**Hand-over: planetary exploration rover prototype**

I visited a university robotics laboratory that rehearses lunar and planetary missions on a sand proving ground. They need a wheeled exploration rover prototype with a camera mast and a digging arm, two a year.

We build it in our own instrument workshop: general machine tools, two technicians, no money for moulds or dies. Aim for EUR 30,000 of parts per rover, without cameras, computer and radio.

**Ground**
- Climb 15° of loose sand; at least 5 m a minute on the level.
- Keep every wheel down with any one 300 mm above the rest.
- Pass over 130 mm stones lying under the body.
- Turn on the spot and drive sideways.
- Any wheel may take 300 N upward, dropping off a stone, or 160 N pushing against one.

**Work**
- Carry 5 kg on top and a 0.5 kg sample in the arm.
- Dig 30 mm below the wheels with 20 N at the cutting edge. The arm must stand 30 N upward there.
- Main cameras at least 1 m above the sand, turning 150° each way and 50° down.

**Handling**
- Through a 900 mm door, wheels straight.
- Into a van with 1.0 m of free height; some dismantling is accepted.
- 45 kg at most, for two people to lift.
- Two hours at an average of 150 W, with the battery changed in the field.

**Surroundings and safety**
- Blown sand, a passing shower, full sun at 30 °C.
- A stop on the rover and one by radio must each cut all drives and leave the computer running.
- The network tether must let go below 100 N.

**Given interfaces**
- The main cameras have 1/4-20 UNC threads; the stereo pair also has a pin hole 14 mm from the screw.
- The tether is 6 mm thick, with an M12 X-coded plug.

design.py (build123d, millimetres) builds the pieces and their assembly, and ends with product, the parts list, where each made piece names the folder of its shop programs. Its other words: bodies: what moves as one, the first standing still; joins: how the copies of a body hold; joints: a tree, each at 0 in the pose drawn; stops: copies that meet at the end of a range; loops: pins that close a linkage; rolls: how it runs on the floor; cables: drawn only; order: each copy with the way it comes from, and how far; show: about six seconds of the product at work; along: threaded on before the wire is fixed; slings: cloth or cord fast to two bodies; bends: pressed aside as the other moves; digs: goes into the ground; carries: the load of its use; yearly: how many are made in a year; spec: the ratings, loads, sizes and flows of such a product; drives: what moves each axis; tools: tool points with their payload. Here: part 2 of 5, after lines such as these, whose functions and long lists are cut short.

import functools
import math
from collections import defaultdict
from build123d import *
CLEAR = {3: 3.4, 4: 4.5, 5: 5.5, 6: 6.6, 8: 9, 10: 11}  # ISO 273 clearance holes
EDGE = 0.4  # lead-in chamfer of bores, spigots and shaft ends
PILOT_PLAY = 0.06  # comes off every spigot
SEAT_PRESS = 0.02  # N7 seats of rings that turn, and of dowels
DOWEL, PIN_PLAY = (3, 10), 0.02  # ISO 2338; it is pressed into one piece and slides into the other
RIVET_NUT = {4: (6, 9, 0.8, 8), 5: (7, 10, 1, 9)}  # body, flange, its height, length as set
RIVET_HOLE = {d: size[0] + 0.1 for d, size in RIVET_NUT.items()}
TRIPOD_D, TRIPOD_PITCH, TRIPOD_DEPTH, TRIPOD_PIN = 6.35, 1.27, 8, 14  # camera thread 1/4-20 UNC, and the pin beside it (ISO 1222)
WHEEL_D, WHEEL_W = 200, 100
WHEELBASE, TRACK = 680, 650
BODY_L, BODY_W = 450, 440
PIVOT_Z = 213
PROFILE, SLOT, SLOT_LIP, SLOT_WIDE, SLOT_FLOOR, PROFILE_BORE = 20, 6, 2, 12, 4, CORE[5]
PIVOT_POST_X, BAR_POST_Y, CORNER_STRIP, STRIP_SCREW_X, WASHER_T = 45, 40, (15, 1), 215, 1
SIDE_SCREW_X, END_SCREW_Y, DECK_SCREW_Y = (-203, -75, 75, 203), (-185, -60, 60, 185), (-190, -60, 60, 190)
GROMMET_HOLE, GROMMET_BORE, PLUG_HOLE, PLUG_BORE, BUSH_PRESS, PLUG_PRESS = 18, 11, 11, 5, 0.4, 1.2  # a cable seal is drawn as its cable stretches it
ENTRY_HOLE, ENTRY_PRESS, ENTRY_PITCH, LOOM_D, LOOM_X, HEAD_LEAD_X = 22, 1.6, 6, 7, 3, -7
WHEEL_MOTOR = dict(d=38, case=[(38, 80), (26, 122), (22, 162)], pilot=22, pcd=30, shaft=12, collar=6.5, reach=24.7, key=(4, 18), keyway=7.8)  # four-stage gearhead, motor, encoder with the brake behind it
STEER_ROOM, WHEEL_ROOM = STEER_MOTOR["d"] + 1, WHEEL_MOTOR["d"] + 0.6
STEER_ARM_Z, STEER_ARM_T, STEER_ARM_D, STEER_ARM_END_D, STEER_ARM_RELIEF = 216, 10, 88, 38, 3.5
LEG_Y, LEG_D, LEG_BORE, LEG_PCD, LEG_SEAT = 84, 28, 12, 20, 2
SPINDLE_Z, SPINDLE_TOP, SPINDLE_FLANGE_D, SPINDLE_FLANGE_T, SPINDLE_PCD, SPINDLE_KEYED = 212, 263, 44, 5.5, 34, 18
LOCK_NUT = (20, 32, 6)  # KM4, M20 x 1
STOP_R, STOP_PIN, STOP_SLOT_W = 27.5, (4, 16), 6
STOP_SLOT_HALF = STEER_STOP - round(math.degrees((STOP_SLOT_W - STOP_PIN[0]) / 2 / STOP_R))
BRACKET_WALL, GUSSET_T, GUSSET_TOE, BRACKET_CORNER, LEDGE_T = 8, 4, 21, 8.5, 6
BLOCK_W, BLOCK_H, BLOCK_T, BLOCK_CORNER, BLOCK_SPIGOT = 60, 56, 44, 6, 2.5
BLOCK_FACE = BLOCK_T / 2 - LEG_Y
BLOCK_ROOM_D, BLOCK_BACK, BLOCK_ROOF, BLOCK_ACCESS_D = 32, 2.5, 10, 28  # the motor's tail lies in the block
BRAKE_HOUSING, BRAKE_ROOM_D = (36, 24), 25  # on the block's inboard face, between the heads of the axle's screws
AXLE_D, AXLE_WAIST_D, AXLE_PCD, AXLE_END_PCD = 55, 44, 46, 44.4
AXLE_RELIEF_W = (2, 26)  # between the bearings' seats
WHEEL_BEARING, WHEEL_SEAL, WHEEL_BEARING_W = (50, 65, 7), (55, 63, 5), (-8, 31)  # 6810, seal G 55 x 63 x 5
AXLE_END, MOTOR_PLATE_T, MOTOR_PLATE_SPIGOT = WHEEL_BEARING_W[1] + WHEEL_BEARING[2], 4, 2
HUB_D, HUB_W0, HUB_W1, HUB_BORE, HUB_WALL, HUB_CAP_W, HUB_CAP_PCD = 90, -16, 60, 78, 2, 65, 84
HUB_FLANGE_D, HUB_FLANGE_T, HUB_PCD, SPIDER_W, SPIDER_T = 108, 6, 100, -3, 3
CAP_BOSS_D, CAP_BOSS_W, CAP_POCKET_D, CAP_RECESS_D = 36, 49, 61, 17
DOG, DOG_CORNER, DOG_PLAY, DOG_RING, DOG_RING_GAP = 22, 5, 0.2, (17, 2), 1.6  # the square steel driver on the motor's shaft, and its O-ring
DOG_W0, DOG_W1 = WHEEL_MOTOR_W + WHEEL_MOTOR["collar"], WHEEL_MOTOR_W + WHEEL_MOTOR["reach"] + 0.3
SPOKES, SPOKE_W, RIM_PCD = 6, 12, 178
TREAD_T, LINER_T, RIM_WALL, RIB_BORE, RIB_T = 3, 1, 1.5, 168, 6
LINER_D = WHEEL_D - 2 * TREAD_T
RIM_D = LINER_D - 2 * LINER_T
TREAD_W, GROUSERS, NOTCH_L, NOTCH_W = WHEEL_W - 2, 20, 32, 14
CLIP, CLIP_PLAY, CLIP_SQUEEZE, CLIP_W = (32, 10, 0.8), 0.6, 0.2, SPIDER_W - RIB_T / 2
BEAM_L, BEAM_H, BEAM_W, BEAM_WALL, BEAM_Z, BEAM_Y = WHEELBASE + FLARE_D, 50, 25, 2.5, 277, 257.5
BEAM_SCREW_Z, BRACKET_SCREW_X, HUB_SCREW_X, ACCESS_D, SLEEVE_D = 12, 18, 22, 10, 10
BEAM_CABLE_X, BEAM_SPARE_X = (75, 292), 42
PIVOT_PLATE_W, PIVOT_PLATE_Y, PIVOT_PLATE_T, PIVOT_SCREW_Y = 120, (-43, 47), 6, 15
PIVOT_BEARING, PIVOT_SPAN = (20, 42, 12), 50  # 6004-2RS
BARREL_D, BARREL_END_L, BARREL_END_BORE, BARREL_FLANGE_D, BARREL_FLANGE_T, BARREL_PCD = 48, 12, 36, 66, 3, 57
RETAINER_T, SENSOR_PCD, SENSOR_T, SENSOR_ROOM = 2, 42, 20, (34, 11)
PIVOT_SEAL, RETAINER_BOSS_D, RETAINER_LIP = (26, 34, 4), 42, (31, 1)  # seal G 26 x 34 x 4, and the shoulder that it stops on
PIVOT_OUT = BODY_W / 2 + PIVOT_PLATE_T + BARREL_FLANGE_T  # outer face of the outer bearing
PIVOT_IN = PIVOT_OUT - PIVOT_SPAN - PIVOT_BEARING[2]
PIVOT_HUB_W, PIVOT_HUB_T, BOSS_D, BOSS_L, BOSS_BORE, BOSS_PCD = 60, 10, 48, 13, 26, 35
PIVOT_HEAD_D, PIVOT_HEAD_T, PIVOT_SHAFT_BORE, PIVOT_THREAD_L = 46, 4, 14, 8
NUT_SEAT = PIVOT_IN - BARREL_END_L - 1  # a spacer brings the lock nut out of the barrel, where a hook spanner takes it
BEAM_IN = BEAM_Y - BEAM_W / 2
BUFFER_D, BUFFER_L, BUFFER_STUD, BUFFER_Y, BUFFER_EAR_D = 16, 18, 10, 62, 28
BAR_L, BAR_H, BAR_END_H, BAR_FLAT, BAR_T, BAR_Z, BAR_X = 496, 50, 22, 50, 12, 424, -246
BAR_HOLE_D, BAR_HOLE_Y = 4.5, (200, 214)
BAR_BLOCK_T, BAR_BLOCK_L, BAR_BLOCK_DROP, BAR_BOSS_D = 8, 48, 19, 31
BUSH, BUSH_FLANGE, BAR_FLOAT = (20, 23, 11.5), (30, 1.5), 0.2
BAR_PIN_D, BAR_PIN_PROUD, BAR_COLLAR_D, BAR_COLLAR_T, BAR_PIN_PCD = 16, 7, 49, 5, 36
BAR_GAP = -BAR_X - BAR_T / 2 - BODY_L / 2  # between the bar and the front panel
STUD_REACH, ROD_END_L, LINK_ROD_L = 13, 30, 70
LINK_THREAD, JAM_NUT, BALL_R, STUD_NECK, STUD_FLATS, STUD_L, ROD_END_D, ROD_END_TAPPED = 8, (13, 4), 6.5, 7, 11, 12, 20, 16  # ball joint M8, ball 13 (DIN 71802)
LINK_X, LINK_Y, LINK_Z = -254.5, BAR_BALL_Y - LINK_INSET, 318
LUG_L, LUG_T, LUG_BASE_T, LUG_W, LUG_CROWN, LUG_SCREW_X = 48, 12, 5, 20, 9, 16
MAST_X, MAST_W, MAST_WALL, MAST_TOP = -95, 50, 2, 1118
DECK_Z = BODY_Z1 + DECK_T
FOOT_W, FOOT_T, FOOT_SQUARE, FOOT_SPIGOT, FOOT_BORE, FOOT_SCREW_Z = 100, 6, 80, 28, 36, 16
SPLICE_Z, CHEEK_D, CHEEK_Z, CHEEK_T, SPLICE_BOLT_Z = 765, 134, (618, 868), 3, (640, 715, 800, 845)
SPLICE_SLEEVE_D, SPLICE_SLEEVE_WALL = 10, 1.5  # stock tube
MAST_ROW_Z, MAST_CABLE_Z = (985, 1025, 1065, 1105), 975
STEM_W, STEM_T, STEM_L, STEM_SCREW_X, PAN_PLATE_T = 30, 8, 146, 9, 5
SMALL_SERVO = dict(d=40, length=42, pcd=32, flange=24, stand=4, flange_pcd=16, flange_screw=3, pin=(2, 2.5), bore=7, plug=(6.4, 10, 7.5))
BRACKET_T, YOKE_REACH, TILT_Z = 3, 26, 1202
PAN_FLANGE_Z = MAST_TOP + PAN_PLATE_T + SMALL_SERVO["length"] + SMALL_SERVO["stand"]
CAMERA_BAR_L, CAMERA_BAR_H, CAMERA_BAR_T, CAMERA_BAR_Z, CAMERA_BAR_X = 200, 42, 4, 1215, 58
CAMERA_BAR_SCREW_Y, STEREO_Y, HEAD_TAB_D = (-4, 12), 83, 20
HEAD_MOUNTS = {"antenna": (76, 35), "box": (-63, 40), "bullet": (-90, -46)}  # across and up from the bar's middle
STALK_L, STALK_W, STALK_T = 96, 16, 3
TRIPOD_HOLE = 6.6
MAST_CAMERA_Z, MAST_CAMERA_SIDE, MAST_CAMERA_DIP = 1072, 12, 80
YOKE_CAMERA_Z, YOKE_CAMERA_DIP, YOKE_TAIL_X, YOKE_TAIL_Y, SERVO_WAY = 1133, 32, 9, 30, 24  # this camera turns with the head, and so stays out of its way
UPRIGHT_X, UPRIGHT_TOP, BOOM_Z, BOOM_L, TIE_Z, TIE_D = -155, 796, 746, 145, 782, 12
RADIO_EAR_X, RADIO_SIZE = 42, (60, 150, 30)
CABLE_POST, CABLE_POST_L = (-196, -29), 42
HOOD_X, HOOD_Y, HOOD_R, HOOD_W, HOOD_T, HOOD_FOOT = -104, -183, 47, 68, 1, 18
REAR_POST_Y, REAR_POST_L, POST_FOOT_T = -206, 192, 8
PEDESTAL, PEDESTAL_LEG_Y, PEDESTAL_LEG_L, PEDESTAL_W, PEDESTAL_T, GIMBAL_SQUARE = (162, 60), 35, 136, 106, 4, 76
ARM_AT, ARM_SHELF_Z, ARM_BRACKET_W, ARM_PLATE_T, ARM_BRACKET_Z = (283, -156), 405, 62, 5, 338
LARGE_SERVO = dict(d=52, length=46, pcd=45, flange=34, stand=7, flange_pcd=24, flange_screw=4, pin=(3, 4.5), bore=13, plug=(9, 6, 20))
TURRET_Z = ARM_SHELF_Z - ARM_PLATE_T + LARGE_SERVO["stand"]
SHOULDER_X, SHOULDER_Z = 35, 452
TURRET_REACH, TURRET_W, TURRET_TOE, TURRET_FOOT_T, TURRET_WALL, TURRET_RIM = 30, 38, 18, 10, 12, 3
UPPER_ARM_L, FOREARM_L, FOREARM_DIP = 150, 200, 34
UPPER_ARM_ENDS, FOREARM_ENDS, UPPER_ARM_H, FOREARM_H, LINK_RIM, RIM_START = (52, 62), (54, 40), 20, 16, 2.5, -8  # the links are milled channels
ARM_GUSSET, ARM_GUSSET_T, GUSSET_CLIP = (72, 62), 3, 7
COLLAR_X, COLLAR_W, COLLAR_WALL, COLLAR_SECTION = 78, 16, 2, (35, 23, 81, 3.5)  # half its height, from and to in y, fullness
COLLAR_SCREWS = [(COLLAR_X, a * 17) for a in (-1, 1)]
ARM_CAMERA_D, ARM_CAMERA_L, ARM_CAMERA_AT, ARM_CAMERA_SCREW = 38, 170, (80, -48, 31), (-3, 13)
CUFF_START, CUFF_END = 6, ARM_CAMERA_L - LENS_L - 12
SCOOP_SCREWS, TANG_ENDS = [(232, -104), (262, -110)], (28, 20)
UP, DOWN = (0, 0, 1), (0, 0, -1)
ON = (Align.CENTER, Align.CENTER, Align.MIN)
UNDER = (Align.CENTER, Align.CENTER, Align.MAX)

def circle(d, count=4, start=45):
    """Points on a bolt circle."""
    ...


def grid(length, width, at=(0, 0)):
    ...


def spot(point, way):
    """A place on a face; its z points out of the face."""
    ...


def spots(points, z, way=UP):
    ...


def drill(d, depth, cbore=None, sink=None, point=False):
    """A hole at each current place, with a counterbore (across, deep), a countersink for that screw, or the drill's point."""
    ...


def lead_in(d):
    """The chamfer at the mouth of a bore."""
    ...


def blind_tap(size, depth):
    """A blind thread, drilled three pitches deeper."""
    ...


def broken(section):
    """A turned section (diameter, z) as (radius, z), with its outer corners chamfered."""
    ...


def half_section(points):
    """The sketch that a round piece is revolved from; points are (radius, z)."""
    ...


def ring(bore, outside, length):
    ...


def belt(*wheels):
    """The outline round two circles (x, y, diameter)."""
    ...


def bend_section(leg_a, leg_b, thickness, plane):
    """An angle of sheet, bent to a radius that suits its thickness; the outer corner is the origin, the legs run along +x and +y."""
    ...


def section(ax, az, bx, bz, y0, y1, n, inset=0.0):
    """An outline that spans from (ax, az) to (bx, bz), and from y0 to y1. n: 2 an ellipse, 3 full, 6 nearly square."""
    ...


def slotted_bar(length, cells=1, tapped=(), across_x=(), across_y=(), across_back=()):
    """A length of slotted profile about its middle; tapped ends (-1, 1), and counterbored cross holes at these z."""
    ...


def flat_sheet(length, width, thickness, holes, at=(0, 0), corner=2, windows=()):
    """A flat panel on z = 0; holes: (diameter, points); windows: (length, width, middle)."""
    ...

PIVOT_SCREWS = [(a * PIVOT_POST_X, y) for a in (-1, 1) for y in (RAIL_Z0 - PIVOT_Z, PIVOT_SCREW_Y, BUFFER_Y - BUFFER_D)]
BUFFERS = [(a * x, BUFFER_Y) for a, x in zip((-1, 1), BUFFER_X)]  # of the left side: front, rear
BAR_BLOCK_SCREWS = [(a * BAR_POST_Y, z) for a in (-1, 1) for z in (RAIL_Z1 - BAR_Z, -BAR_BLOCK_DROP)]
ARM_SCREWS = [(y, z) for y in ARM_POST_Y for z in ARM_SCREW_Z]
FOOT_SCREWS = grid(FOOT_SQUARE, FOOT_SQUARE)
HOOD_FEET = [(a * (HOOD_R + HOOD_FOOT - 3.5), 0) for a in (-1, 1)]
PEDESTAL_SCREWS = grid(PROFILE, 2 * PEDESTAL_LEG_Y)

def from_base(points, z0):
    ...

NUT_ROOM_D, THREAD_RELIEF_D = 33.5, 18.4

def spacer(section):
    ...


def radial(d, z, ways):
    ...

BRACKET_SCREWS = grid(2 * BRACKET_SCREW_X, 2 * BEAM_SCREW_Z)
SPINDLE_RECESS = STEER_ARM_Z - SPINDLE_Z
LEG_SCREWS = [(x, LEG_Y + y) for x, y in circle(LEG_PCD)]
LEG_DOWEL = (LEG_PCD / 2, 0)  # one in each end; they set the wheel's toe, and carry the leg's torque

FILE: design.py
def make_steering_arm():
    with BuildPart() as part:
        extrude(belt((0, 0, STEER_ARM_D), (0, LEG_Y, STEER_ARM_END_D)), STEER_ARM_T, dir=DOWN)
        drill(SPINDLE_FLANGE_D, SPINDLE_RECESS)
        lead_in(SPINDLE_FLANGE_D)
        with BuildSketch():  # the stop dowel's slot goes right through, so that sand falls out
            with BuildLine(mode=Mode.PRIVATE):
                track = CenterArc((0, 0), STOP_R, -90 - STOP_SLOT_HALF, 2 * STOP_SLOT_HALF)
            SlotArc(track, STOP_SLOT_W)
        extrude(amount=-STEER_ARM_T, mode=Mode.SUBTRACT)
        with Locations(*spots(circle(SPINDLE_PCD), -STEER_ARM_T, DOWN)):
            drill(CLEAR[4], STEER_ARM_T, sink=4)
        with BuildSketch(Plane.XY.offset(-STEER_ARM_T)):  # lightened from below
            Circle(STEER_ARM_D / 2 - 2.5)
            Circle(SPINDLE_FLANGE_D / 2 + 2.5, mode=Mode.SUBTRACT)
        extrude(amount=STEER_ARM_RELIEF, mode=Mode.SUBTRACT)
        with Locations(*spots([(0, LEG_Y)], -STEER_ARM_T, DOWN)):
            drill(PLUG_HOLE, STEER_ARM_T, cbore=(LEG_D, LEG_SEAT))
            lead_in(LEG_D)
        with Locations(*spots(LEG_SCREWS, 0)):
            drill(CLEAR[4], STEER_ARM_T)
        with Locations(spot((LEG_DOWEL[0], LEG_Y, 0), UP)):
            drill(DOWEL[0] + PIN_PLAY, STEER_ARM_T)
    return part.part


LEG_Z0 = WHEEL_D / 2 + BLOCK_H / 2 - LEG_SEAT
LEG_L = STEER_ARM_Z - STEER_ARM_T + LEG_SEAT - LEG_Z0
LEG_SECTION = ring(LEG_BORE, LEG_D - PILOT_PLAY, LEG_L)


def make_leg():
    with BuildPart() as part:
        revolve(half_section(broken(LEG_SECTION)), Axis.Z)
        with Locations(*spots(circle(LEG_PCD), LEG_L), *spots(circle(LEG_PCD), 0, DOWN)):
            blind_tap(4, 10)
        with Locations(spot((*LEG_DOWEL, LEG_L), UP), spot((*LEG_DOWEL, 0), DOWN)):
            drill(DOWEL[0] - SEAT_PRESS, DOWEL[1] / 2 + 1, point=True)
    return part.part


# ======================================================================== Wheel; z runs outward along the axle, y is up
AXLE_SCREWS = [(a * AXLE_PCD / 2 * math.cos(math.radians(30)), b * AXLE_PCD / 4) for a in (-1, 1) for b in (-1, 1)]
BLOCK_CBORE = (8, 32)


def make_leg_block():
    top = Location(Plane(origin=(0, BLOCK_H / 2, -BLOCK_T / 2), x_dir=(1, 0, 0), z_dir=(0, 1, 0)))
    with BuildPart() as part:
        with BuildSketch():
            RectangleRounded(BLOCK_W, BLOCK_H, BLOCK_CORNER)
        extrude(amount=-BLOCK_T)
        with Locations((0, 0, -BLOCK_T)):
            Cylinder(BRAKE_HOUSING[0] / 2, BRAKE_HOUSING[1], align=UNDER)
        Cylinder((WHEEL_ROOM - PILOT_PLAY) / 2, BLOCK_SPIGOT, align=ON)
        chamfer(part.edges().group_by(Axis.Z)[-1], EDGE)
        with Locations((0, 0, BLOCK_SPIGOT)):  # room for motor and encoder, with their lead beside them
            drill(BLOCK_ROOM_D, BLOCK_SPIGOT + BLOCK_T - BLOCK_BACK)
            drill(BRAKE_ROOM_D, BLOCK_SPIGOT + BLOCK_T + BRAKE_HOUSING[1] - BLOCK_BACK)
        with Locations(top):  # the leg's seat, the cable way, four screws and the dowel
            drill(LEG_BORE, BLOCK_ROOF, cbore=(LEG_D, LEG_SEAT))
            lead_in(LEG_D)
            with Locations(*circle(LEG_PCD)):
                drill(CLEAR[4], BLOCK_ROOF)
            with Locations(LEG_DOWEL):
                drill(DOWEL[0] + PIN_PLAY, BLOCK_ROOF)
        with Locations(spot((0, -BLOCK_H / 2, -BLOCK_T / 2), (0, -1, 0))):  # the way to those screws, and for turning the lead's plug into the leg
            drill(BLOCK_ACCESS_D, BLOCK_H - BLOCK_ROOF)
            lead_in(BLOCK_ACCESS_D)
        with Locations(*spots(AXLE_SCREWS, -BLOCK_T, DOWN)):
            drill(CLEAR[4], BLOCK_T, cbore=BLOCK_CBORE)
    return part.part


AXLE_SECTION = from_base([
    (WHEEL_ROOM, BLOCK_FACE), (AXLE_D, BLOCK_FACE), (AXLE_D, BLOCK_FACE + 15), (AXLE_WAIST_D, BLOCK_FACE + 15), (AXLE_WAIST_D, HUB_W0 - 4), (AXLE_D, HUB_W0 - 4),
    (AXLE_D, WHEEL_BEARING_W[0]), (WHEEL_BEARING[0], WHEEL_BEARING_W[0]), (WHEEL_BEARING[0], AXLE_RELIEF_W[0]), (AXLE_WAIST_D, AXLE_RELIEF_W[0]),
    (AXLE_WAIST_D, AXLE_RELIEF_W[1]), (WHEEL_BEARING[0], AXLE_RELIEF_W[1]), (WHEEL_BEARING[0], AXLE_END), (WHEEL_ROOM, AXLE_END)], BLOCK_FACE)


def make_axle():
    with BuildPart() as part:
        revolve(half_section(broken(AXLE_SECTION)), Axis.Z)
        with Locations(*spots(AXLE_SCREWS, 0, DOWN)):
            blind_tap(4, 10)
        with Locations(*spots(circle(AXLE_END_PCD, 4, 0), AXLE_END - BLOCK_FACE)):
            blind_tap(3, 8)
    return part.part


AXLE_SPACER_SECTION = ring(WHEEL_BEARING[0] + 0.1, WHEEL_BEARING[0] + 4, WHEEL_BEARING_W[1] - WHEEL_BEARING_W[0] - WHEEL_BEARING[2])


def make_axle_spacer():
    return spacer(AXLE_SPACER_SECTION)


MOTOR_PLATE_SECTION = [(WHEEL_MOTOR["pilot"], -MOTOR_PLATE_SPIGOT), (WHEEL_ROOM - PILOT_PLAY, -MOTOR_PLATE_SPIGOT), (WHEEL_ROOM - PILOT_PLAY, 0),
                       (AXLE_D - 1, 0), (AXLE_D - 1, MOTOR_PLATE_T), (WHEEL_MOTOR["pilot"], MOTOR_PLATE_T)]


def make_motor_plate():
    with BuildPart() as part:
        revolve(half_section(broken(MOTOR_PLATE_SECTION)), Axis.Z)
        with Locations(*spots(circle(WHEEL_MOTOR["pcd"]) + circle(AXLE_END_PCD, 4, 0), MOTOR_PLATE_T)):
            drill(CLEAR[3], MOTOR_PLATE_T + MOTOR_PLATE_SPIGOT, sink=3)
    return part.part


HUB_INNER_W, HUB_SEAT_D = WHEEL_BEARING_W[0] + WHEEL_BEARING[2], WHEEL_BEARING[1] - SEAT_PRESS
HUB_SECTION = [
    (AXLE_D + 1, HUB_W0), (HUB_D - 16, HUB_W0), (HUB_D - 16, SPIDER_W - HUB_FLANGE_T), (HUB_FLANGE_D, SPIDER_W - HUB_FLANGE_T), (HUB_FLANGE_D, SPIDER_W),
    (HUB_D - PILOT_PLAY, SPIDER_W), (HUB_D - PILOT_PLAY, HUB_W1), (HUB_BORE, HUB_W1), (HUB_BORE, HUB_W1 - 12), (HUB_D - 2 * HUB_WALL, HUB_W1 - 12),
    (HUB_D - 2 * HUB_WALL, HUB_INNER_W + 2), (HUB_BORE, HUB_INNER_W + 2), (HUB_BORE, HUB_INNER_W), (HUB_SEAT_D, HUB_INNER_W),
    (HUB_SEAT_D, WHEEL_BEARING_W[0]), (WHEEL_SEAL[1], WHEEL_BEARING_W[0]), (WHEEL_SEAL[1], HUB_W0 + 1.5), (AXLE_D + 1, HUB_W0 + 1.5)]


def make_hub():
    with BuildPart() as part:
        revolve(half_section(broken(HUB_SECTION)), Axis.Z)
        with Locations(*spots(circle(HUB_PCD, SPOKES, 0), SPIDER_W - HUB_FLANGE_T, DOWN)):
            drill(4, HUB_FLANGE_T)
        with Locations(*spots(circle(HUB_CAP_PCD, 6, 30), HUB_W1)):
            blind_tap(3, 7)
    return part.part


def make_wheel_driver():
    """Keyed to the motor's shaft and clamped against its collar. Its square floats in the hub cap, so the gearhead bears torque only."""
    with BuildPart() as part:
        with BuildSketch():
            RectangleRounded(DOG, DOG, DOG_CORNER)
        extrude(amount=DOG_W1 - DOG_W0)
        chamfer(part.edges().group_by(Axis.Z)[-1], EDGE)
        with Locations(spot((0, 0, 0), DOWN)):
            drill(WHEEL_MOTOR["shaft"], DOG_W1 - DOG_W0)
            lead_in(WHEEL_MOTOR["shaft"])
        Box(WHEEL_MOTOR["keyway"], WHEEL_MOTOR["key"][0], DOG_W1 - DOG_W0, align=(Align.MIN, Align.CENTER, Align.MIN), mode=Mode.SUBTRACT)
    return part.part


HUB_CAP_SECTION = [
    (CAP_RECESS_D, HUB_CAP_W), (HUB_D, HUB_CAP_W), (HUB_D, HUB_W1), (HUB_BORE - PILOT_PLAY, HUB_W1), (HUB_BORE - PILOT_PLAY, HUB_W1 - 4),
    (WHEEL_BEARING[1] + 5, HUB_W1 - 4), (WHEEL_BEARING[1] + 5, WHEEL_BEARING_W[1]), (HUB_SEAT_D, WHEEL_BEARING_W[1]), (HUB_SEAT_D, AXLE_END),
    (CAP_POCKET_D, AXLE_END), (CAP_POCKET_D, CAP_BOSS_W), (CAP_RECESS_D, CAP_BOSS_W)]
CAP_FLOOR_W = DOG_W1 + DOG_RING_GAP


def make_hub_cap():
    with BuildPart() as part:
        revolve(half_section(broken(HUB_CAP_SECTION)), Axis.Z)
        with BuildSketch(Plane.XY.offset(CAP_BOSS_W)):  # the square socket of the driver, and the hollow round its boss
            Circle(CAP_POCKET_D / 2)
            Circle(CAP_BOSS_D / 2, mode=Mode.SUBTRACT)
            RectangleRounded(DOG + DOG_PLAY, DOG + DOG_PLAY, DOG_CORNER - 0.5)
        extrude(amount=CAP_FLOOR_W - CAP_BOSS_W, mode=Mode.SUBTRACT)
        with Locations(*spots(circle(HUB_CAP_PCD, 6, 30), HUB_CAP_W)):
            drill(CLEAR[3], HUB_CAP_W - HUB_W1)
        with Locations(*spots(circle(HUB_CAP_PCD, 2, 0), HUB_CAP_W)):  # two screws in these jack it off its bearing
            drill(3, HUB_CAP_W - HUB_W1)
    return part.part


def make_spider():
    with BuildPart() as part:
        with BuildSketch() as sketch:
            Circle(HUB_FLANGE_D / 2 + 2)
            with PolarLocations(0, SPOKES):
                Rectangle(RIM_D, SPOKE_W, align=(Align.MIN, Align.CENTER))
            Circle(RIM_BORE / 2 - 0.3, mode=Mode.INTERSECT)
            fillet([v for v in sketch.vertices() if math.hypot(v.X, v.Y) < RIB_BORE / 2], 8)
            Circle(HUB_D / 2 + 0.1, mode=Mode.SUBTRACT)
            with Locations(*circle(HUB_PCD, SPOKES, 0), *circle(RIM_PCD, SPOKES, 0)):
                Circle(CLEAR[4] / 2, mode=Mode.SUBTRACT)
        extrude(amount=SPIDER_T)
    return part.part


RIM_BORE = RIM_D - 2 * RIM_WALL
RIM_SECTION = [(RIM_BORE, -WHEEL_W / 2), (RIM_D, -WHEEL_W / 2), (RIM_D, WHEEL_W / 2), (RIM_BORE, WHEEL_W / 2), (RIM_BORE, SPIDER_W),
               (RIB_BORE, SPIDER_W), (RIB_BORE, SPIDER_W - RIB_T), (RIM_BORE, SPIDER_W - RIB_T)]


def make_rim():
    with BuildPart() as part:
        revolve(half_section(broken(RIM_SECTION)), Axis.Z)
        with Locations(*spots(circle(RIM_PCD, SPOKES, 0), SPIDER_W)):
            drill(4, RIB_T)
        with Locations(*radial(RIM_D, CLIP_W, [(0, 1, 0)])):
            drill(3, (RIM_D - RIB_BORE) / 2 + 1)
    return part.part


def band(bore, outside, seam):
    """A rubber strip wound round the rim; its ends lie at +y, the seam apart."""
    with BuildPart() as part:
        revolve(half_section([(d / 2, z - TREAD_W / 2) for d, z in ring(bore, outside, TREAD_W)]), Axis.Z)
        Box(seam, WHEEL_D, WHEEL_W, align=(Align.CENTER, Align.MIN, Align.CENTER), mode=Mode.SUBTRACT)
    return part.part


LINER_SEAM, TREAD_SEAM = CLEAR[3], CLIP[1] + CLIP_PLAY
NOTCH_ANGLES = [360 * k / GROUSERS for k in range(1, GROUSERS)]  # from the seam


def make_tread_liner():
    return band(RIM_D, LINER_D, LINER_SEAM)


def make_tread():
    """A spine with grousers toward both edges."""
    with BuildPart() as part:
        add(band(LINER_D, WHEEL_D, TREAD_SEAM))
        with BuildSketch(*[Plane(Rot(0, 0, a) * Plane.ZX.offset(WHEEL_D / 2).location) for a in NOTCH_ANGLES]):
            with Locations((-TREAD_W / 2, 0), (TREAD_W / 2, 0)):
                SlotOverall(2 * NOTCH_L, NOTCH_W)
        extrude(amount=-2 * TREAD_T, mode=Mode.SUBTRACT)
    return part.part


def make_tread_clip():
    return flat_sheet(*CLIP, [(CLEAR[3], [(0, 0)])])


# ======================================================================== Rockers and differential
HUB_SCREWS = grid(2 * HUB_SCREW_X, 2 * BEAM_SCREW_Z)
SPARE_HOLES = spots([(a * BEAM_SPARE_X, 0) for a in (-1, 1)], BEAM_H / 2)


def rocker_beam(front):
    """A box section along x, +y inboard; front: the sign of the end that carries the link."""
    with BuildPart() as part:
        Box(BEAM_L, BEAM_W, BEAM_H)
        Box(BEAM_L, BEAM_W - 2 * BEAM_WALL, BEAM_H - 2 * BEAM_WALL, mode=Mode.SUBTRACT)
        with Locations(*[spot((a * WHEELBASE / 2 + x, BEAM_W / 2, z), (0, 1, 0)) for a in (-1, 1) for x, z in BRACKET_SCREWS]):
            drill(CLEAR[5], BEAM_W, cbore=(ACCESS_D, BEAM_WALL))
        with Locations(*[spot((x, -BEAM_W / 2, z), (0, -1, 0)) for x, z in HUB_SCREWS]):
            drill(CLEAR[5], BEAM_W, cbore=(SLEEVE_D, BEAM_WALL))
        with Locations(*spots([(a * x, 0) for a in (-1, 1) for x in BEAM_CABLE_X], BEAM_H / 2)):
            drill(GROMMET_HOLE, BEAM_WALL)
        with Locations(*SPARE_HOLES):
            drill(PLUG_HOLE, BEAM_WALL)
        with Locations(*spots([(-front * LINK_X + a * LUG_SCREW_X, 0) for a in (-1, 1)], BEAM_H / 2)):
            drill(RIVET_HOLE[5], BEAM_WALL)
    return part.part


def make_left_beam():
    return rocker_beam(-1)


def make_right_beam():
    return rocker_beam(1)


CRUSH_SLEEVE_SECTION = ring(CLEAR[5], SLEEVE_D - 0.1, BEAM_W - BEAM_WALL)


def make_crush_sleeve():
    return spacer(CRUSH_SLEEVE_SECTION)


def make_pivot_plate():
    """As it stands on the left side; on the right it is turned over."""
    with BuildPart() as part:
        with BuildSketch():
            with Locations((0, sum(PIVOT_PLATE_Y) / 2)):
                RectangleRounded(PIVOT_PLATE_W, PIVOT_PLATE_Y[1] - PIVOT_PLATE_Y[0], 4)
            for x, y in BUFFERS:  # ears behind the beam
                add(belt((math.copysign(PIVOT_POST_X, x), BUFFER_Y - BUFFER_D, BUFFER_EAR_D), (x, y, BUFFER_EAR_D)))
            Circle(BARREL_D / 2 + 0.1, mode=Mode.SUBTRACT)
        extrude(amount=PIVOT_PLATE_T)
        with Locations(*spots(PIVOT_SCREWS, PIVOT_PLATE_T)):
            drill(CLEAR[5], PIVOT_PLATE_T)
        with Locations(*spots(circle(BARREL_PCD), PIVOT_PLATE_T)):
            drill(4, PIVOT_PLATE_T)
        with Locations(*spots(BUFFERS, PIVOT_PLATE_T)):
            drill(BUFFER_STUD, PIVOT_PLATE_T)
    return part.part


BARREL_Z0 = PIVOT_IN - BARREL_END_L
BARREL_SECTION = from_base([
    (BARREL_END_BORE, BARREL_Z0), (BARREL_D - PILOT_PLAY, BARREL_Z0), (BARREL_D - PILOT_PLAY, PIVOT_OUT - BARREL_FLANGE_T), (BARREL_FLANGE_D, PIVOT_OUT - BARREL_FLANGE_T),
    (BARREL_FLANGE_D, PIVOT_OUT), (PIVOT_BEARING[1], PIVOT_OUT), (PIVOT_BEARING[1], PIVOT_IN), (BARREL_END_BORE, PIVOT_IN)], BARREL_Z0)


def make_pivot_barrel():
    with BuildPart() as part:
        revolve(half_section(broken(BARREL_SECTION)), Axis.Z)
        with Locations(*spots(circle(BARREL_PCD), PIVOT_OUT - BARREL_Z0)):
            drill(CLEAR[4], BARREL_FLANGE_T)
        with Locations(*spots(circle(SENSOR_PCD, 2, 0), 0, DOWN)):
            blind_tap(3, 7.5)
    return part.part


PIVOT_SPACER_SECTION = ring(PIVOT_BEARING[1] - 4, PIVOT_BEARING[1] - 0.1, PIVOT_SPAN - PIVOT_BEARING[2])
SHAFT_SPACER_SECTION = ring(PIVOT_BEARING[0] + 0.1, PIVOT_BEARING[0] + 4, PIVOT_SPAN - PIVOT_BEARING[2])
NUT_SPACER_SECTION = ring(PIVOT_BEARING[0] + 0.1, PIVOT_BEARING[0] + 6, PIVOT_IN - NUT_SEAT)


def make_pivot_spacer():
    return spacer(PIVOT_SPACER_SECTION)


def make_shaft_spacer():
    return spacer(SHAFT_SPACER_SECTION)


def make_nut_spacer():
    return spacer(NUT_SPACER_SECTION)


RETAINER_H = RETAINER_LIP[1] + PIVOT_SEAL[2]
RETAINER_SECTION = [(RETAINER_LIP[0], 0), (BARREL_FLANGE_D, 0), (BARREL_FLANGE_D, RETAINER_T), (RETAINER_BOSS_D, RETAINER_T), (RETAINER_BOSS_D, RETAINER_H),
                    (PIVOT_SEAL[1], RETAINER_H), (PIVOT_SEAL[1], RETAINER_LIP[1]), RETAINER_LIP]


def make_pivot_retainer():
    """It clamps the outer rings and holds the lip seal; its boss leaves a gap of 1 to the hub."""
    with BuildPart() as part:
        revolve(half_section(broken(RETAINER_SECTION)), Axis.Z)
        with Locations(*spots(circle(BARREL_PCD), RETAINER_T)):
            drill(CLEAR[4], RETAINER_T)
    return part.part


PIVOT_SHAFT_Z0, BOSS_FACE = NUT_SEAT - PIVOT_THREAD_L, BEAM_IN + BOSS_L
PIVOT_SHAFT_SECTION = from_base([
    (PIVOT_SHAFT_BORE, PIVOT_SHAFT_Z0), (LOCK_NUT[0], PIVOT_SHAFT_Z0), (LOCK_NUT[0], NUT_SEAT), (THREAD_RELIEF_D, NUT_SEAT), (THREAD_RELIEF_D, NUT_SEAT + 2),
    (PIVOT_BEARING[0], NUT_SEAT + 2), (PIVOT_BEARING[0], PIVOT_OUT), (BOSS_BORE - PILOT_PLAY, PIVOT_OUT), (BOSS_BORE - PILOT_PLAY, BOSS_FACE), (PIVOT_HEAD_D, BOSS_FACE),
    (PIVOT_HEAD_D, BOSS_FACE + PIVOT_HEAD_T), (0, BOSS_FACE + PIVOT_HEAD_T), (0, BEAM_IN + 4.2), (PIVOT_SHAFT_BORE, BEAM_IN)], PIVOT_SHAFT_Z0)


def make_pivot_shaft():
    with BuildPart() as part:
        revolve(half_section(broken(PIVOT_SHAFT_SECTION)), Axis.Z)
        with Locations(*spots(circle(BOSS_PCD, 3, 90), BOSS_FACE + PIVOT_HEAD_T - PIVOT_SHAFT_Z0)):
            drill(CLEAR[4], PIVOT_HEAD_T, sink=4)
    return part.part


def make_pivot_hub():
    low, high, half = BEAM_Z - PIVOT_Z - BEAM_H / 2, BEAM_Z - PIVOT_Z + BEAM_H / 2, PIVOT_HUB_W / 2
    with BuildPart() as part:
        with BuildSketch() as sketch:
            Polygon((BOSS_D / 2, 0), (half, low), (half, high), (-half, high), (-half, low), (-BOSS_D / 2, 0), align=None)
            fillet(sketch.vertices().group_by(Axis.Y)[-1], 4)
            Circle(BOSS_D / 2)
        extrude(amount=-PIVOT_HUB_T)
        Cylinder(BOSS_D / 2, BOSS_L, align=ON)
        with Locations((0, 0, BOSS_L)):
            drill(BOSS_BORE, BOSS_L + PIVOT_HUB_T)
            lead_in(BOSS_BORE)
        with Locations(*spots(circle(BOSS_PCD, 3, 90), BOSS_L)):
            blind_tap(4, 10)
        with Locations(*spots([(x, BEAM_Z - PIVOT_Z + y) for x, y in HUB_SCREWS], 0)):
            drill(5, PIVOT_HUB_T)
    return part.part


def make_link_lug():
    face = LINK_Y - STUD_REACH - BEAM_Y  # +y is outboard, the origin on the beam's top
    with BuildPart() as part:
        with BuildSketch():
            with Locations((0, face - LUG_T)):
                RectangleRounded(LUG_L, BEAM_W / 2 - face + LUG_T, 2, align=(Align.CENTER, Align.MIN))
        extrude(amount=LUG_BASE_T)
        with Locations((0, face, 0)):
            Box(LUG_W, LUG_T, LINK_Z - BEAM_Z - BEAM_H / 2 + LUG_CROWN, align=(Align.CENTER, Align.MAX, Align.MIN))
        with Locations(*spots([(a * LUG_SCREW_X, 0) for a in (-1, 1)], 0, DOWN)):  # it sits on the flanges of two rivet nuts
            drill(CLEAR[5], LUG_BASE_T, cbore=(RIVET_NUT[5][1] + 1, RIVET_NUT[5][2]))
        with Locations(spot((0, face, LINK_Z - BEAM_Z - BEAM_H / 2), (0, 1, 0))):
            drill(LINK_THREAD, LUG_T)
    return part.part


def make_differential_bar():
    """Solid, since near its stop a link leans 26 degrees: 300 N on a tread then push the bar's end with 1000 N upward and 500 N forward."""
    top = [(0, BAR_H / 2), (BAR_FLAT, BAR_H / 2), (BAR_L / 2, BAR_END_H / 2)]
    with BuildPart() as part:
        with BuildSketch() as sketch:
            Polygon(*top, *[(x, -y) for x, y in top[::-1]], align=None)
            fillet(sketch.vertices().group_by(Axis.X)[-1], 4)
            mirror(about=Plane.YZ)
        extrude(amount=BAR_T)
        with Locations(spot((0, 0, 0), DOWN)):
            drill(BAR_PIN_D, BAR_T)
            lead_in(BAR_PIN_D)
        with Locations(*spots(circle(BAR_PIN_PCD), 0, DOWN)):
            drill(5, BAR_T)
        with Locations(*spots([(a * y, 0) for a in (-1, 1) for y in BAR_HOLE_Y], BAR_T)):
            drill(BAR_HOLE_D, BAR_T)
        with Locations(*[spot((a * BAR_L / 2, 0, BAR_T / 2), (a, 0, 0)) for a in (-1, 1)]):
            blind_tap(LINK_THREAD, STUD_L + 3)
    return part.part


# The links lean opposite ways and twist the bar with up to 190 N m, so its pin runs in two bushes 40 apart, and their block spans two posts 80 apart.
BAR_SHOULDER = BAR_BLOCK_T + BUSH_FLANGE[1] - BAR_GAP  # z = 0 is the bar's back
BAR_PIN_END = BAR_SHOULDER - BAR_BLOCK_L - 2 * BUSH_FLANGE[1] - BAR_FLOAT
BAR_PIN_SECTION = [(0, BAR_PIN_END), (BUSH[0] - 0.02, BAR_PIN_END), (BUSH[0] - 0.02, BAR_SHOULDER), (BUSH[0] + 4, BAR_SHOULDER), (BUSH[0] + 4, -BAR_COLLAR_T),
                   (BAR_COLLAR_D, -BAR_COLLAR_T), (BAR_COLLAR_D, 0), (BAR_PIN_D - PILOT_PLAY, 0), (BAR_PIN_D - PILOT_PLAY, BAR_T + BAR_PIN_PROUD), (0, BAR_T + BAR_PIN_PROUD)]


def make_bar_pin():
    with BuildPart() as part:
        revolve(half_section(broken(BAR_PIN_SECTION)), Axis.Z)
        with Locations(*spots(circle(BAR_PIN_PCD), -BAR_COLLAR_T, DOWN)):
            drill(CLEAR[5], BAR_COLLAR_T, sink=5)
        with Locations(spot((0, 0, BAR_PIN_END), DOWN)):
            blind_tap(5, 13)
    return part.part


def make_bar_block():
    """It lies on the front panel at z = 0, screwed to the top rail and two posts; its boss reaches into the body."""
    low, high = BAR_BLOCK_SCREWS[1][1] - 7, BAR_BLOCK_SCREWS[0][1] + 7
    with BuildPart() as part:
        with BuildSketch():
            with Locations((0, (low + high) / 2)):
                RectangleRounded(2 * BAR_POST_Y + 14, high - low, 4)
        extrude(amount=BAR_BLOCK_T)
        Cylinder(BAR_BOSS_D / 2, BAR_BLOCK_L - BAR_BLOCK_T, align=UNDER)
        with Locations(spot((0, 0, BAR_BLOCK_T), UP), spot((0, 0, BAR_BLOCK_T - BAR_BLOCK_L), DOWN)):
            drill(BUSH[1], BAR_BLOCK_L)
            lead_in(BUSH[1])
        with Locations(*spots(BAR_BLOCK_SCREWS, BAR_BLOCK_T)):
            drill(CLEAR[5], BAR_BLOCK_T)
    return part.part


# ======================================================================== Mast and head
MAST_Z0, MAST_BORE = DECK_Z + FOOT_T, MAST_W - 2 * MAST_WALL
FOOT_SIDE_SCREWS = [spot((x, b * MAST_W / 2, MAST_Z0 + FOOT_SCREW_Z), (0, b, 0)) for x in (-16, 16) for b in (-1, 1)]
UPRIGHT_REL = UPRIGHT_X - MAST_X

def make_mast_foot():
    spigot = MAST_BORE - 0.3
    with BuildPart() as part:
        with BuildSketch():
            RectangleRounded(FOOT_W, FOOT_W, 6)
            with Locations((UPRIGHT_REL / 2, 0)):
                RectangleRounded(PROFILE + 4 - UPRIGHT_REL, PROFILE + 4, 2)
            fillet([v for v in vertices() if abs(v.X + FOOT_W / 2) < 0.01 and abs(v.Y) < PROFILE], 8.5)
        extrude(amount=FOOT_T)
        with BuildSketch(Plane.XY.offset(FOOT_T)):
            RectangleRounded(spigot, spigot, 2)
        extrude(amount=FOOT_SPIGOT)
        chamfer(part.edges().group_by(Axis.Z)[-1], EDGE)
        Cylinder(FOOT_BORE / 2, FOOT_T + FOOT_SPIGOT, align=ON, mode=Mode.SUBTRACT)
        with Locations(*spots(FOOT_SCREWS, FOOT_T)):
            drill(CLEAR[5], FOOT_T)
        with Locations(*spots([(UPRIGHT_REL, 0)], 0, DOWN)):
            drill(CLEAR[5], FOOT_T, sink=5)
        with Locations(*[Pos(0, 0, -DECK_Z) * place for place in FOOT_SIDE_SCREWS]):
            blind_tap(4, 10)
    return part.part


def mast_tube(z0, z1, holes):
    """Square tube from z = 0; holes: (diameter, depth, places at their height above the ground)."""
    with BuildPart() as part:
        with BuildSketch():
            Rectangle(MAST_W, MAST_W)
            Rectangle(MAST_BORE, MAST_BORE, mode=Mode.SUBTRACT)
        extrude(amount=z1 - z0)
        splice = [on_mast((0, -1), z) for z in SPLICE_BOLT_Z if z0 < z < z1]
        for d, depth, places in holes + [(CLEAR[6], MAST_W, splice), (SPLICE_SLEEVE_D + 0.2, MAST_WALL, splice)]:
            with Locations(*[Pos(0, 0, -z0) * place for place in places]):
                drill(d, depth)
    return part.part


def on_mast(way, z):
    return spot((way[0] * MAST_W / 2, way[1] * MAST_W / 2, z), (*way, 0))


MAST_CAMERA_NUT = Location(Plane(origin=(-MAST_W / 2, -MAST_CAMERA_SIDE, MAST_CAMERA_Z), x_dir=(0, -1, 0), z_dir=(-1, 0, 0)))


def make_lower_mast():
    return mast_tube(MAST_Z0, SPLICE_Z, [(CLEAR[4], MAST_WALL, FOOT_SIDE_SCREWS)])


def make_upper_mast():
    return mast_tube(SPLICE_Z, MAST_TOP, [(CLEAR[5], MAST_WALL, [on_mast((0, -1), z) for z in MAST_ROW_Z]), (ENTRY_HOLE, MAST_WALL, [on_mast((1, 0), MAST_CABLE_Z)]),
                                          (RIVET_HOLE[5], MAST_WALL, [on_mast((-1, 0), TIE_Z)]), (RIVET_HOLE[4], MAST_WALL, [MAST_CAMERA_NUT])])


def make_splice_sleeve():
    with BuildPart() as part:
        with BuildSketch():
            Circle(SPLICE_SLEEVE_D / 2)
            Circle(SPLICE_SLEEVE_D / 2 - SPLICE_SLEEVE_WALL, mode=Mode.SUBTRACT)
        extrude(amount=MAST_W - MAST_WALL)
    return part.part


RADIO_EARS = [(a * RADIO_EAR_X, -15) for a in (-1, 1)]


def make_mast_cheek():
    with BuildPart() as part:
        with BuildSketch() as sketch:
            Circle(CHEEK_D / 2)
            with Locations((0, sum(CHEEK_Z) / 2 - SPLICE_Z)):
                RectangleRounded(MAST_W, CHEEK_Z[1] - CHEEK_Z[0], 4)
            fillet([v for v in sketch.vertices() if abs(math.hypot(v.X, v.Y) - CHEEK_D / 2) < 0.01 and abs(abs(v.X) - MAST_W / 2) < 0.01], 45)
            with Locations(*[(0, z - SPLICE_Z) for z in SPLICE_BOLT_Z]):
                Circle(CLEAR[6] / 2, mode=Mode.SUBTRACT)
            with Locations(*RADIO_EARS):
                Circle(CLEAR[4] / 2, mode=Mode.SUBTRACT)
        extrude(amount=CHEEK_T)
    return part.part


STEM_Y = STEM_T / 2 - MAST_BORE / 2
STEM_SCREWS = [(a * STEM_SCREW_X, STEM_Y) for a in (-1, 1)]


def make_pan_stem():
    with BuildPart() as part:
        Box(STEM_W, STEM_T, STEM_L, align=UNDER)
        with Locations(*[spot((0, -STEM_T / 2, z - MAST_TOP), (0, -1, 0)) for z in MAST_ROW_Z]):
            drill(5, STEM_T)
        with Locations(*spots([(x, 0) for x, y in STEM_SCREWS], 0)):
            blind_tap(4, 9)
    return part.part


def make_pan_plate():
    with BuildPart() as part:
        with BuildSketch():
            RectangleRounded(MAST_W, MAST_W, 2)
            Circle(SERVO_WAY / 2, mode=Mode.SUBTRACT)
        extrude(amount=PAN_PLATE_T)
        with Locations(*spots(circle(SMALL_SERVO["pcd"]), 0, DOWN)):
            drill(CLEAR[3], PAN_PLATE_T)
        with Locations(*spots(STEM_SCREWS, PAN_PLATE_T)):
            drill(CLEAR[4], PAN_PLATE_T, sink=4)
    return part.part


YOKE_W, YOKE_TOE = SMALL_SERVO["d"] - 4, 15
TILT_RISE = TILT_Z - PAN_FLANGE_Z
YOKE_TAIL_L = PAN_FLANGE_Z + BRACKET_T - YOKE_CAMERA_Z + 7
YOKE_CAMERA = Location(Plane(origin=(YOKE_TAIL_X, -YOKE_TAIL_Y, YOKE_CAMERA_Z - PAN_FLANGE_Z), x_dir=(1, 0, 0), z_dir=(0, -1, 0)))


def flange_pins(size):
    """The two pins of a servo's output. They centre and clock what is screwed to it, and carry its torque."""
    return circle(size["flange_pcd"], 2, 0)


def make_pan_yoke():
    plane = Plane(origin=(0, YOKE_REACH + BRACKET_T, 0), x_dir=(0, -1, 0), z_dir=(-1, 0, 0))
    with BuildPart() as part:
        extrude(bend_section(YOKE_REACH + BRACKET_T + YOKE_TOE, TILT_RISE + YOKE_W / 2, BRACKET_T, plane), YOKE_W / 2, both=True)
        tail = Plane(origin=(YOKE_TAIL_X, -YOKE_TAIL_Y, BRACKET_T), x_dir=(0, 1, 0), z_dir=(-1, 0, 0))  # turned down, for its camera
        extrude(bend_section(YOKE_TAIL_Y, YOKE_TAIL_L, BRACKET_T, tail), YOKE_W / 2 - YOKE_TAIL_X, both=True)
        with Locations(YOKE_CAMERA):
            drill(CLEAR[4], BRACKET_T)
        with Locations(*spots(circle(SMALL_SERVO["flange_pcd"]), BRACKET_T)):
            drill(CLEAR[3], BRACKET_T)
        with Locations(*spots(flange_pins(SMALL_SERVO), BRACKET_T)):
            drill(SMALL_SERVO["pin"][0] + PIN_PLAY, BRACKET_T)
        with Locations((0, 0, BRACKET_T)):
            drill(SMALL_SERVO["bore"], BRACKET_T)
        with Locations(*[spot((x, YOKE_REACH + BRACKET_T, TILT_RISE + z), (0, 1, 0)) for x, z in circle(SMALL_SERVO["pcd"])]):
            drill(CLEAR[3], BRACKET_T)
        with Locations(spot((0, YOKE_REACH + BRACKET_T, TILT_RISE), (0, 1, 0))):
            drill(SERVO_WAY, BRACKET_T)
    return part.part


TILT_FLANGE_Y = YOKE_REACH - SMALL_SERVO["length"] - SMALL_SERVO["stand"]
TILT_ARM_Z, TILT_ARM_TOE = (-12, 24), 22  # below and above the axis
TILT_SCREWS = [(y, CAMERA_BAR_Z - TILT_Z - 1) for y in CAMERA_BAR_SCREW_Y]


def make_tilt_arm():
    plane = Plane(origin=(-CAMERA_BAR_X, TILT_FLANGE_Y - BRACKET_T, TILT_ARM_Z[0]))
    with BuildPart() as part:
        extrude(bend_section(CAMERA_BAR_X + 13, TILT_ARM_TOE - TILT_FLANGE_Y + BRACKET_T, BRACKET_T, plane), TILT_ARM_Z[1] - TILT_ARM_Z[0], dir=UP)
        with Locations((-CAMERA_BAR_X, TILT_FLANGE_Y + 6, TILT_ARM_Z[0])):  # the toe is cut back to pass the pan servo
            Box(BRACKET_T, 2 * TILT_ARM_TOE, -TILT_ARM_Z[0], align=Align.MIN, mode=Mode.SUBTRACT)
        with Locations(*[spot((x, TILT_FLANGE_Y - BRACKET_T, z), (0, -1, 0)) for x, z in circle(SMALL_SERVO["flange_pcd"])]):
            drill(CLEAR[3], BRACKET_T)
        with Locations(*[spot((x, TILT_FLANGE_Y - BRACKET_T, z), (0, -1, 0)) for x, z in flange_pins(SMALL_SERVO)]):
            drill(SMALL_SERVO["pin"][0] + PIN_PLAY, BRACKET_T)
        with Locations(*[spot((-CAMERA_BAR_X, y, z), (-1, 0, 0)) for y, z in TILT_SCREWS]):
            drill(CLEAR[4], BRACKET_T)
    return part.part


STEREO_DOWELS = [(a * STEREO_Y, -TRIPOD_PIN) for a in (-1, 1)]  # they keep the pair and the stalk from rolling


def make_camera_bar():
    """Drawn as seen from behind: x is the head's y."""
    with BuildPart() as part:
        with BuildSketch():
            RectangleRounded(CAMERA_BAR_L, CAMERA_BAR_H, 4)
            for y, z in HEAD_MOUNTS.values():
                with Locations((y, z / 2)):
                    SlotCenterToCenter(abs(z), HEAD_TAB_D, rotation=90)
            with Locations(*HEAD_MOUNTS.values(), (STEREO_Y, 0), (-STEREO_Y, 0)):
                Circle(TRIPOD_HOLE / 2, mode=Mode.SUBTRACT)
            with Locations(*[(y, z + TILT_Z - CAMERA_BAR_Z) for y, z in TILT_SCREWS]):
                Circle(CLEAR[4] / 2, mode=Mode.SUBTRACT)
        extrude(amount=CAMERA_BAR_T)
        with Locations(*spots(STEREO_DOWELS, CAMERA_BAR_T)):
            drill(DOWEL[0] - SEAT_PRESS, CAMERA_BAR_T)
    return part.part


def make_camera_stalk():
    with BuildPart() as part:
        with BuildSketch():
            with Locations((0, -STALK_L / 2)):
                SlotCenterToCenter(STALK_L, STALK_W, rotation=90)
            with Locations((0, 0), (0, -STALK_L)):
                Circle(TRIPOD_HOLE / 2, mode=Mode.SUBTRACT)
        extrude(amount=STALK_T)
        with Locations((0, -TRIPOD_PIN, STALK_T)):
            drill(DOWEL[0] + PIN_PLAY, STALK_T)
    return part.part


UPRIGHT_MID = (MAST_Z0 + UPRIGHT_TOP) / 2
BOOM_SCREW_Z = (BOOM_Z - PROFILE / 2, BOOM_Z + PROFILE / 2)


def make_upright():
    return slotted_bar(UPRIGHT_TOP - MAST_Z0, tapped=(-1,), across_x=[z - UPRIGHT_MID for z in BOOM_SCREW_Z], across_back=[TIE_Z - UPRIGHT_MID])


def make_boom():
    return slotted_bar(BOOM_L, 2, tapped=(-1,))


# ======================================================================== Deck fittings
def make_cable_post():
    return slotted_bar(CABLE_POST_L, tapped=(-1,))


def make_rear_post():
    return slotted_bar(REAR_POST_L, tapped=(-1, 1))


POST_FOOT_SCREW = (0, DECK_SCREW_Y[0] - REAR_POST_Y)


def make_post_foot():
    with BuildPart() as part:
        with BuildSketch():
            with Locations((0, POST_FOOT_SCREW[1] / 2)):
                RectangleRounded(PROFILE, POST_FOOT_SCREW[1] + PROFILE, 2)
            with Locations(POST_FOOT_SCREW):
                Circle(CLEAR[5] / 2, mode=Mode.SUBTRACT)
        extrude(amount=POST_FOOT_T)
        with Locations(spot((0, 0, 0), DOWN)):
            drill(CLEAR[5], POST_FOOT_T, sink=5)
    return part.part


def make_pedestal_leg():
    return slotted_bar(PEDESTAL_LEG_L, 2, tapped=(-1, 1))


def make_pedestal_plate():
    with BuildPart() as part:
        add(flat_sheet(PEDESTAL_W, PEDESTAL_W, PEDESTAL_T, [(CLEAR[4], grid(GIMBAL_SQUARE, GIMBAL_SQUARE)), (44, [(0, 0)])], corner=4))
        with Locations(*spots(PEDESTAL_SCREWS, PEDESTAL_T)):
            drill(CLEAR[5], PEDESTAL_T, sink=5)
    return part.part


HOOD_WALL_H = 6


def make_cable_hood():
    t, r = HOOD_T, HOOD_R
    with BuildPart() as part:
        with BuildSketch(Plane.XZ):
            with Locations((0, HOOD_WALL_H)):
                Circle(r)
                Circle(r - t, mode=Mode.SUBTRACT)
                Rectangle(2 * r, r, align=(Align.CENTER, Align.MAX), mode=Mode.SUBTRACT)
        extrude(amount=HOOD_W / 2, both=True)
        for side in (-1, 1):  # the feet
            plane = Plane(origin=(side * (r - t), 0, 0), x_dir=(side, 0, 0), z_dir=(0, -side, 0))
            extrude(bend_section(HOOD_FOOT + t, HOOD_WALL_H, t, plane), HOOD_W / 2, both=True)
        with Locations(*spots(HOOD_FEET, t)):
            drill(CLEAR[3], t)
    return part.part


# ======================================================================== Arm
ARM_REACH = ARM_AT[0] - BODY_L / 2
SERVO_PASS = LARGE_SERVO["flange"] + 1
ARM_PIN_HOLES = (LARGE_SERVO["pin"][0] + PIN_PLAY, flange_pins(LARGE_SERVO))


def make_arm_bracket():
    """The origin is on the yaw axis, at the top of the shelf."""
    plane = Plane(origin=(-ARM_REACH, 0, 0), x_dir=(1, 0, 0), z_dir=(0, 1, 0))
    with BuildPart() as part:
        extrude(bend_section(ARM_REACH, ARM_SHELF_Z - ARM_BRACKET_Z, ARM_PLATE_T, plane), ARM_BRACKET_W / 2, both=True)
        Cylinder(ARM_BRACKET_W / 2, ARM_PLATE_T, align=UNDER)
        drill(SERVO_PASS, ARM_PLATE_T)
        with Locations(*spots(circle(LARGE_SERVO["pcd"]), 0)):
            drill(CLEAR[3], ARM_PLATE_T, sink=3)
        with Locations(*[spot((ARM_PLATE_T - ARM_REACH, y - ARM_AT[1], z - ARM_SHELF_Z), (1, 0, 0)) for y, z in ARM_SCREWS]):
            drill(CLEAR[5], ARM_PLATE_T)
    return part.part


SHOULDER_RISE = SHOULDER_Z - TURRET_Z
TURRET_BACK = TURRET_REACH + ARM_PLATE_T


def make_turret():
    """A foot on the yaw flange, and a wall that is thin only under the shoulder servo's face."""
    half, seat = TURRET_W / 2, (SHOULDER_X, SHOULDER_RISE)
    with BuildPart() as part:
        with BuildSketch(Plane.XZ.offset(-TURRET_BACK)):
            add(belt((0, half, TURRET_W), (*seat, LARGE_SERVO["d"] + 2 * TURRET_RIM)))
            add(belt((half, TURRET_FOOT_T, 2 * TURRET_FOOT_T), (*seat, LARGE_SERVO["d"] + 2 * TURRET_RIM)))
            Rectangle(TURRET_W, half, align=(Align.CENTER, Align.MIN))
        extrude(amount=TURRET_WALL)
        with Locations((0, TURRET_BACK, 0)):
            Box(TURRET_W, TURRET_BACK + TURRET_TOE, TURRET_FOOT_T, align=(Align.CENTER, Align.MAX, Align.MIN))
        for d, points in ((LARGE_SERVO["bore"] + 1, [(0, 0)]), (CLEAR[4], circle(LARGE_SERVO["flange_pcd"])), ARM_PIN_HOLES):
            with Locations(*spots(points, TURRET_FOOT_T)):
                drill(d, TURRET_FOOT_T)
        with Locations(spot((SHOULDER_X, TURRET_BACK - TURRET_WALL, SHOULDER_RISE), (0, -1, 0))):
            drill(SERVO_PASS, TURRET_WALL, cbore=(LARGE_SERVO["d"] + 1, TURRET_WALL - ARM_PLATE_T))
        with Locations(*[spot((SHOULDER_X + x, TURRET_BACK, SHOULDER_RISE + z), (0, 1, 0)) for x, z in circle(LARGE_SERVO["pcd"])]):
            drill(CLEAR[3], ARM_PLATE_T, sink=3)
    return part.part


def make_bracket_gusset():
    """It is TIG welded on an edge of the bracket, and covers half of that edge; its own corner is cut off at the bend."""
    (a, b), clip = ARM_GUSSET, GUSSET_CLIP
    with BuildPart() as part:
        with BuildSketch():
            Polygon((clip, 0), (a, 0), (a, clip), (clip, b), (0, b), (0, clip), align=None)
        extrude(amount=ARM_GUSSET_T)
    return part.part


def link_outline(length, ends, inset=0):
    return belt((0, 0, ends[0] - 2 * inset), (length, 0, ends[1] - 2 * inset))


def make_upper_arm():
    with BuildPart() as part:
        extrude(link_outline(UPPER_ARM_L, UPPER_ARM_ENDS), UPPER_ARM_H, dir=UP)
        with BuildSketch(Plane.XY.offset(ARM_PLATE_T)):  # the channel is open at the shoulder, where the collar slides on
            add(link_outline(UPPER_ARM_L, UPPER_ARM_ENDS, LINK_RIM))
            with Locations((RIM_START, 0)):
                Rectangle(*UPPER_ARM_ENDS, align=(Align.MAX, Align.CENTER))
        extrude(amount=UPPER_ARM_H, mode=Mode.SUBTRACT)
        for d, points in ((LARGE_SERVO["bore"] + 1, [(0, 0)]), (SERVO_PASS, [(UPPER_ARM_L, 0)]), (CLEAR[4], circle(LARGE_SERVO["flange_pcd"])), ARM_PIN_HOLES,
                          (CLEAR[3], COLLAR_SCREWS)):
            with Locations(*spots(points, ARM_PLATE_T)):
                drill(d, ARM_PLATE_T)
        with Locations(*spots([(UPPER_ARM_L + x, y) for x, y in circle(LARGE_SERVO["pcd"])], 0, DOWN)):
            drill(CLEAR[3], ARM_PLATE_T, sink=3)
    return part.part


def along_forearm(x, z):
    """A point given back and up from the elbow, in the forearm's own frame."""
    c, s = math.cos(math.radians(FOREARM_DIP)), math.sin(math.radians(FOREARM_DIP))
    return x * c - z * s, x * s + z * c


ARM_CAMERA_SCREWS = [along_forearm(ARM_CAMERA_AT[0] + x, ARM_CAMERA_AT[1]) for x in ARM_CAMERA_SCREW]
TANG_SCREWS = [along_forearm(*p) for p in SCOOP_SCREWS]


def make_forearm():
    with BuildPart() as part:
        with BuildSketch() as web:
            add(link_outline(FOREARM_L, FOREARM_ENDS))
            add(belt((FOREARM_L - 10, 0, TANG_ENDS[0]), (*TANG_SCREWS[1], TANG_ENDS[1])))  # the tang that carries the scoop
            fillet([v for v in web.vertices() if 2 < abs(v.X - FOREARM_L) < FOREARM_ENDS[1]], BRACKET_CORNER)
        extrude(amount=ARM_PLATE_T, dir=UP)
        extrude(link_outline(FOREARM_L, FOREARM_ENDS), FOREARM_H, dir=UP)
        extrude(Pos(0, 0, ARM_PLATE_T) * link_outline(FOREARM_L, FOREARM_ENDS, LINK_RIM), FOREARM_H, dir=UP, mode=Mode.SUBTRACT)
        for d, points in ((LARGE_SERVO["bore"] + 1, [(0, 0)]), (CLEAR[4], circle(LARGE_SERVO["flange_pcd"]) + TANG_SCREWS + ARM_CAMERA_SCREWS), ARM_PIN_HOLES):
            with Locations(*spots(points, ARM_PLATE_T)):
                drill(d, ARM_PLATE_T)
    return part.part


# Two dust sleeves close the arm from the rear panel to the scoop, joints and all, and meet on a collar on the upper arm. Each is sewn from four gores of coated
# stretch cloth, and one seam is a zip that opens it from end to end. A zip does not stretch, so the shoulder's lies under the yaw axis, and the elbow's on the
# inboard side, where it crosses the elbow's axis and keeps its length
# The origin of all these is over the yaw axis, at the shoulder's height. Creases, seam allowances and the zips' tapes are left out
UPPER_ARM_Y, SEAM_X = TURRET_REACH + LARGE_SERVO["stand"], SHOULDER_X + COLLAR_X
CUFF_X = SHOULDER_X + UPPER_ARM_L + ARM_CAMERA_AT[0] + CUFF_END
CAMERA_CUFF = spot((CUFF_X, TURRET_REACH - ARM_CAMERA_AT[2], ARM_CAMERA_AT[1]), (1, 0, 0))


def on_collar(dx):
    half, y0, y1, n = COLLAR_SECTION
    return SEAM_X + dx, half, SEAM_X + dx, -half, y0, y1, n


def collar_ring(dx, length, outside, inside):
    return extrude(Face(section(*on_collar(dx), outside), [section(*on_collar(dx), inside)]), length, dir=(1, 0, 0), mode=Mode.PRIVATE)


SHOULDER_ROWS = ((-70, -172, -34, -172, -12, 12, 3), (-76, -156, -6, -156, -24, 24, 3), (-80, -134, 20, -134, -35, 35, 4), (-80, -108, 33, -108, -39, 39, 5),
                 (-80, -48, 38, -62, -40, 44, 5), (-62, 6, 52, -51, -54, 54, 4.5), (-22, 38, 63, -47, -58, 60, 4), (32, 41, 73, -44, -51, 68, 4),
                 (64, 39, 83, -41, -34, 74, 4), on_collar(-COLLAR_W), on_collar(-COLLAR_W / 2))
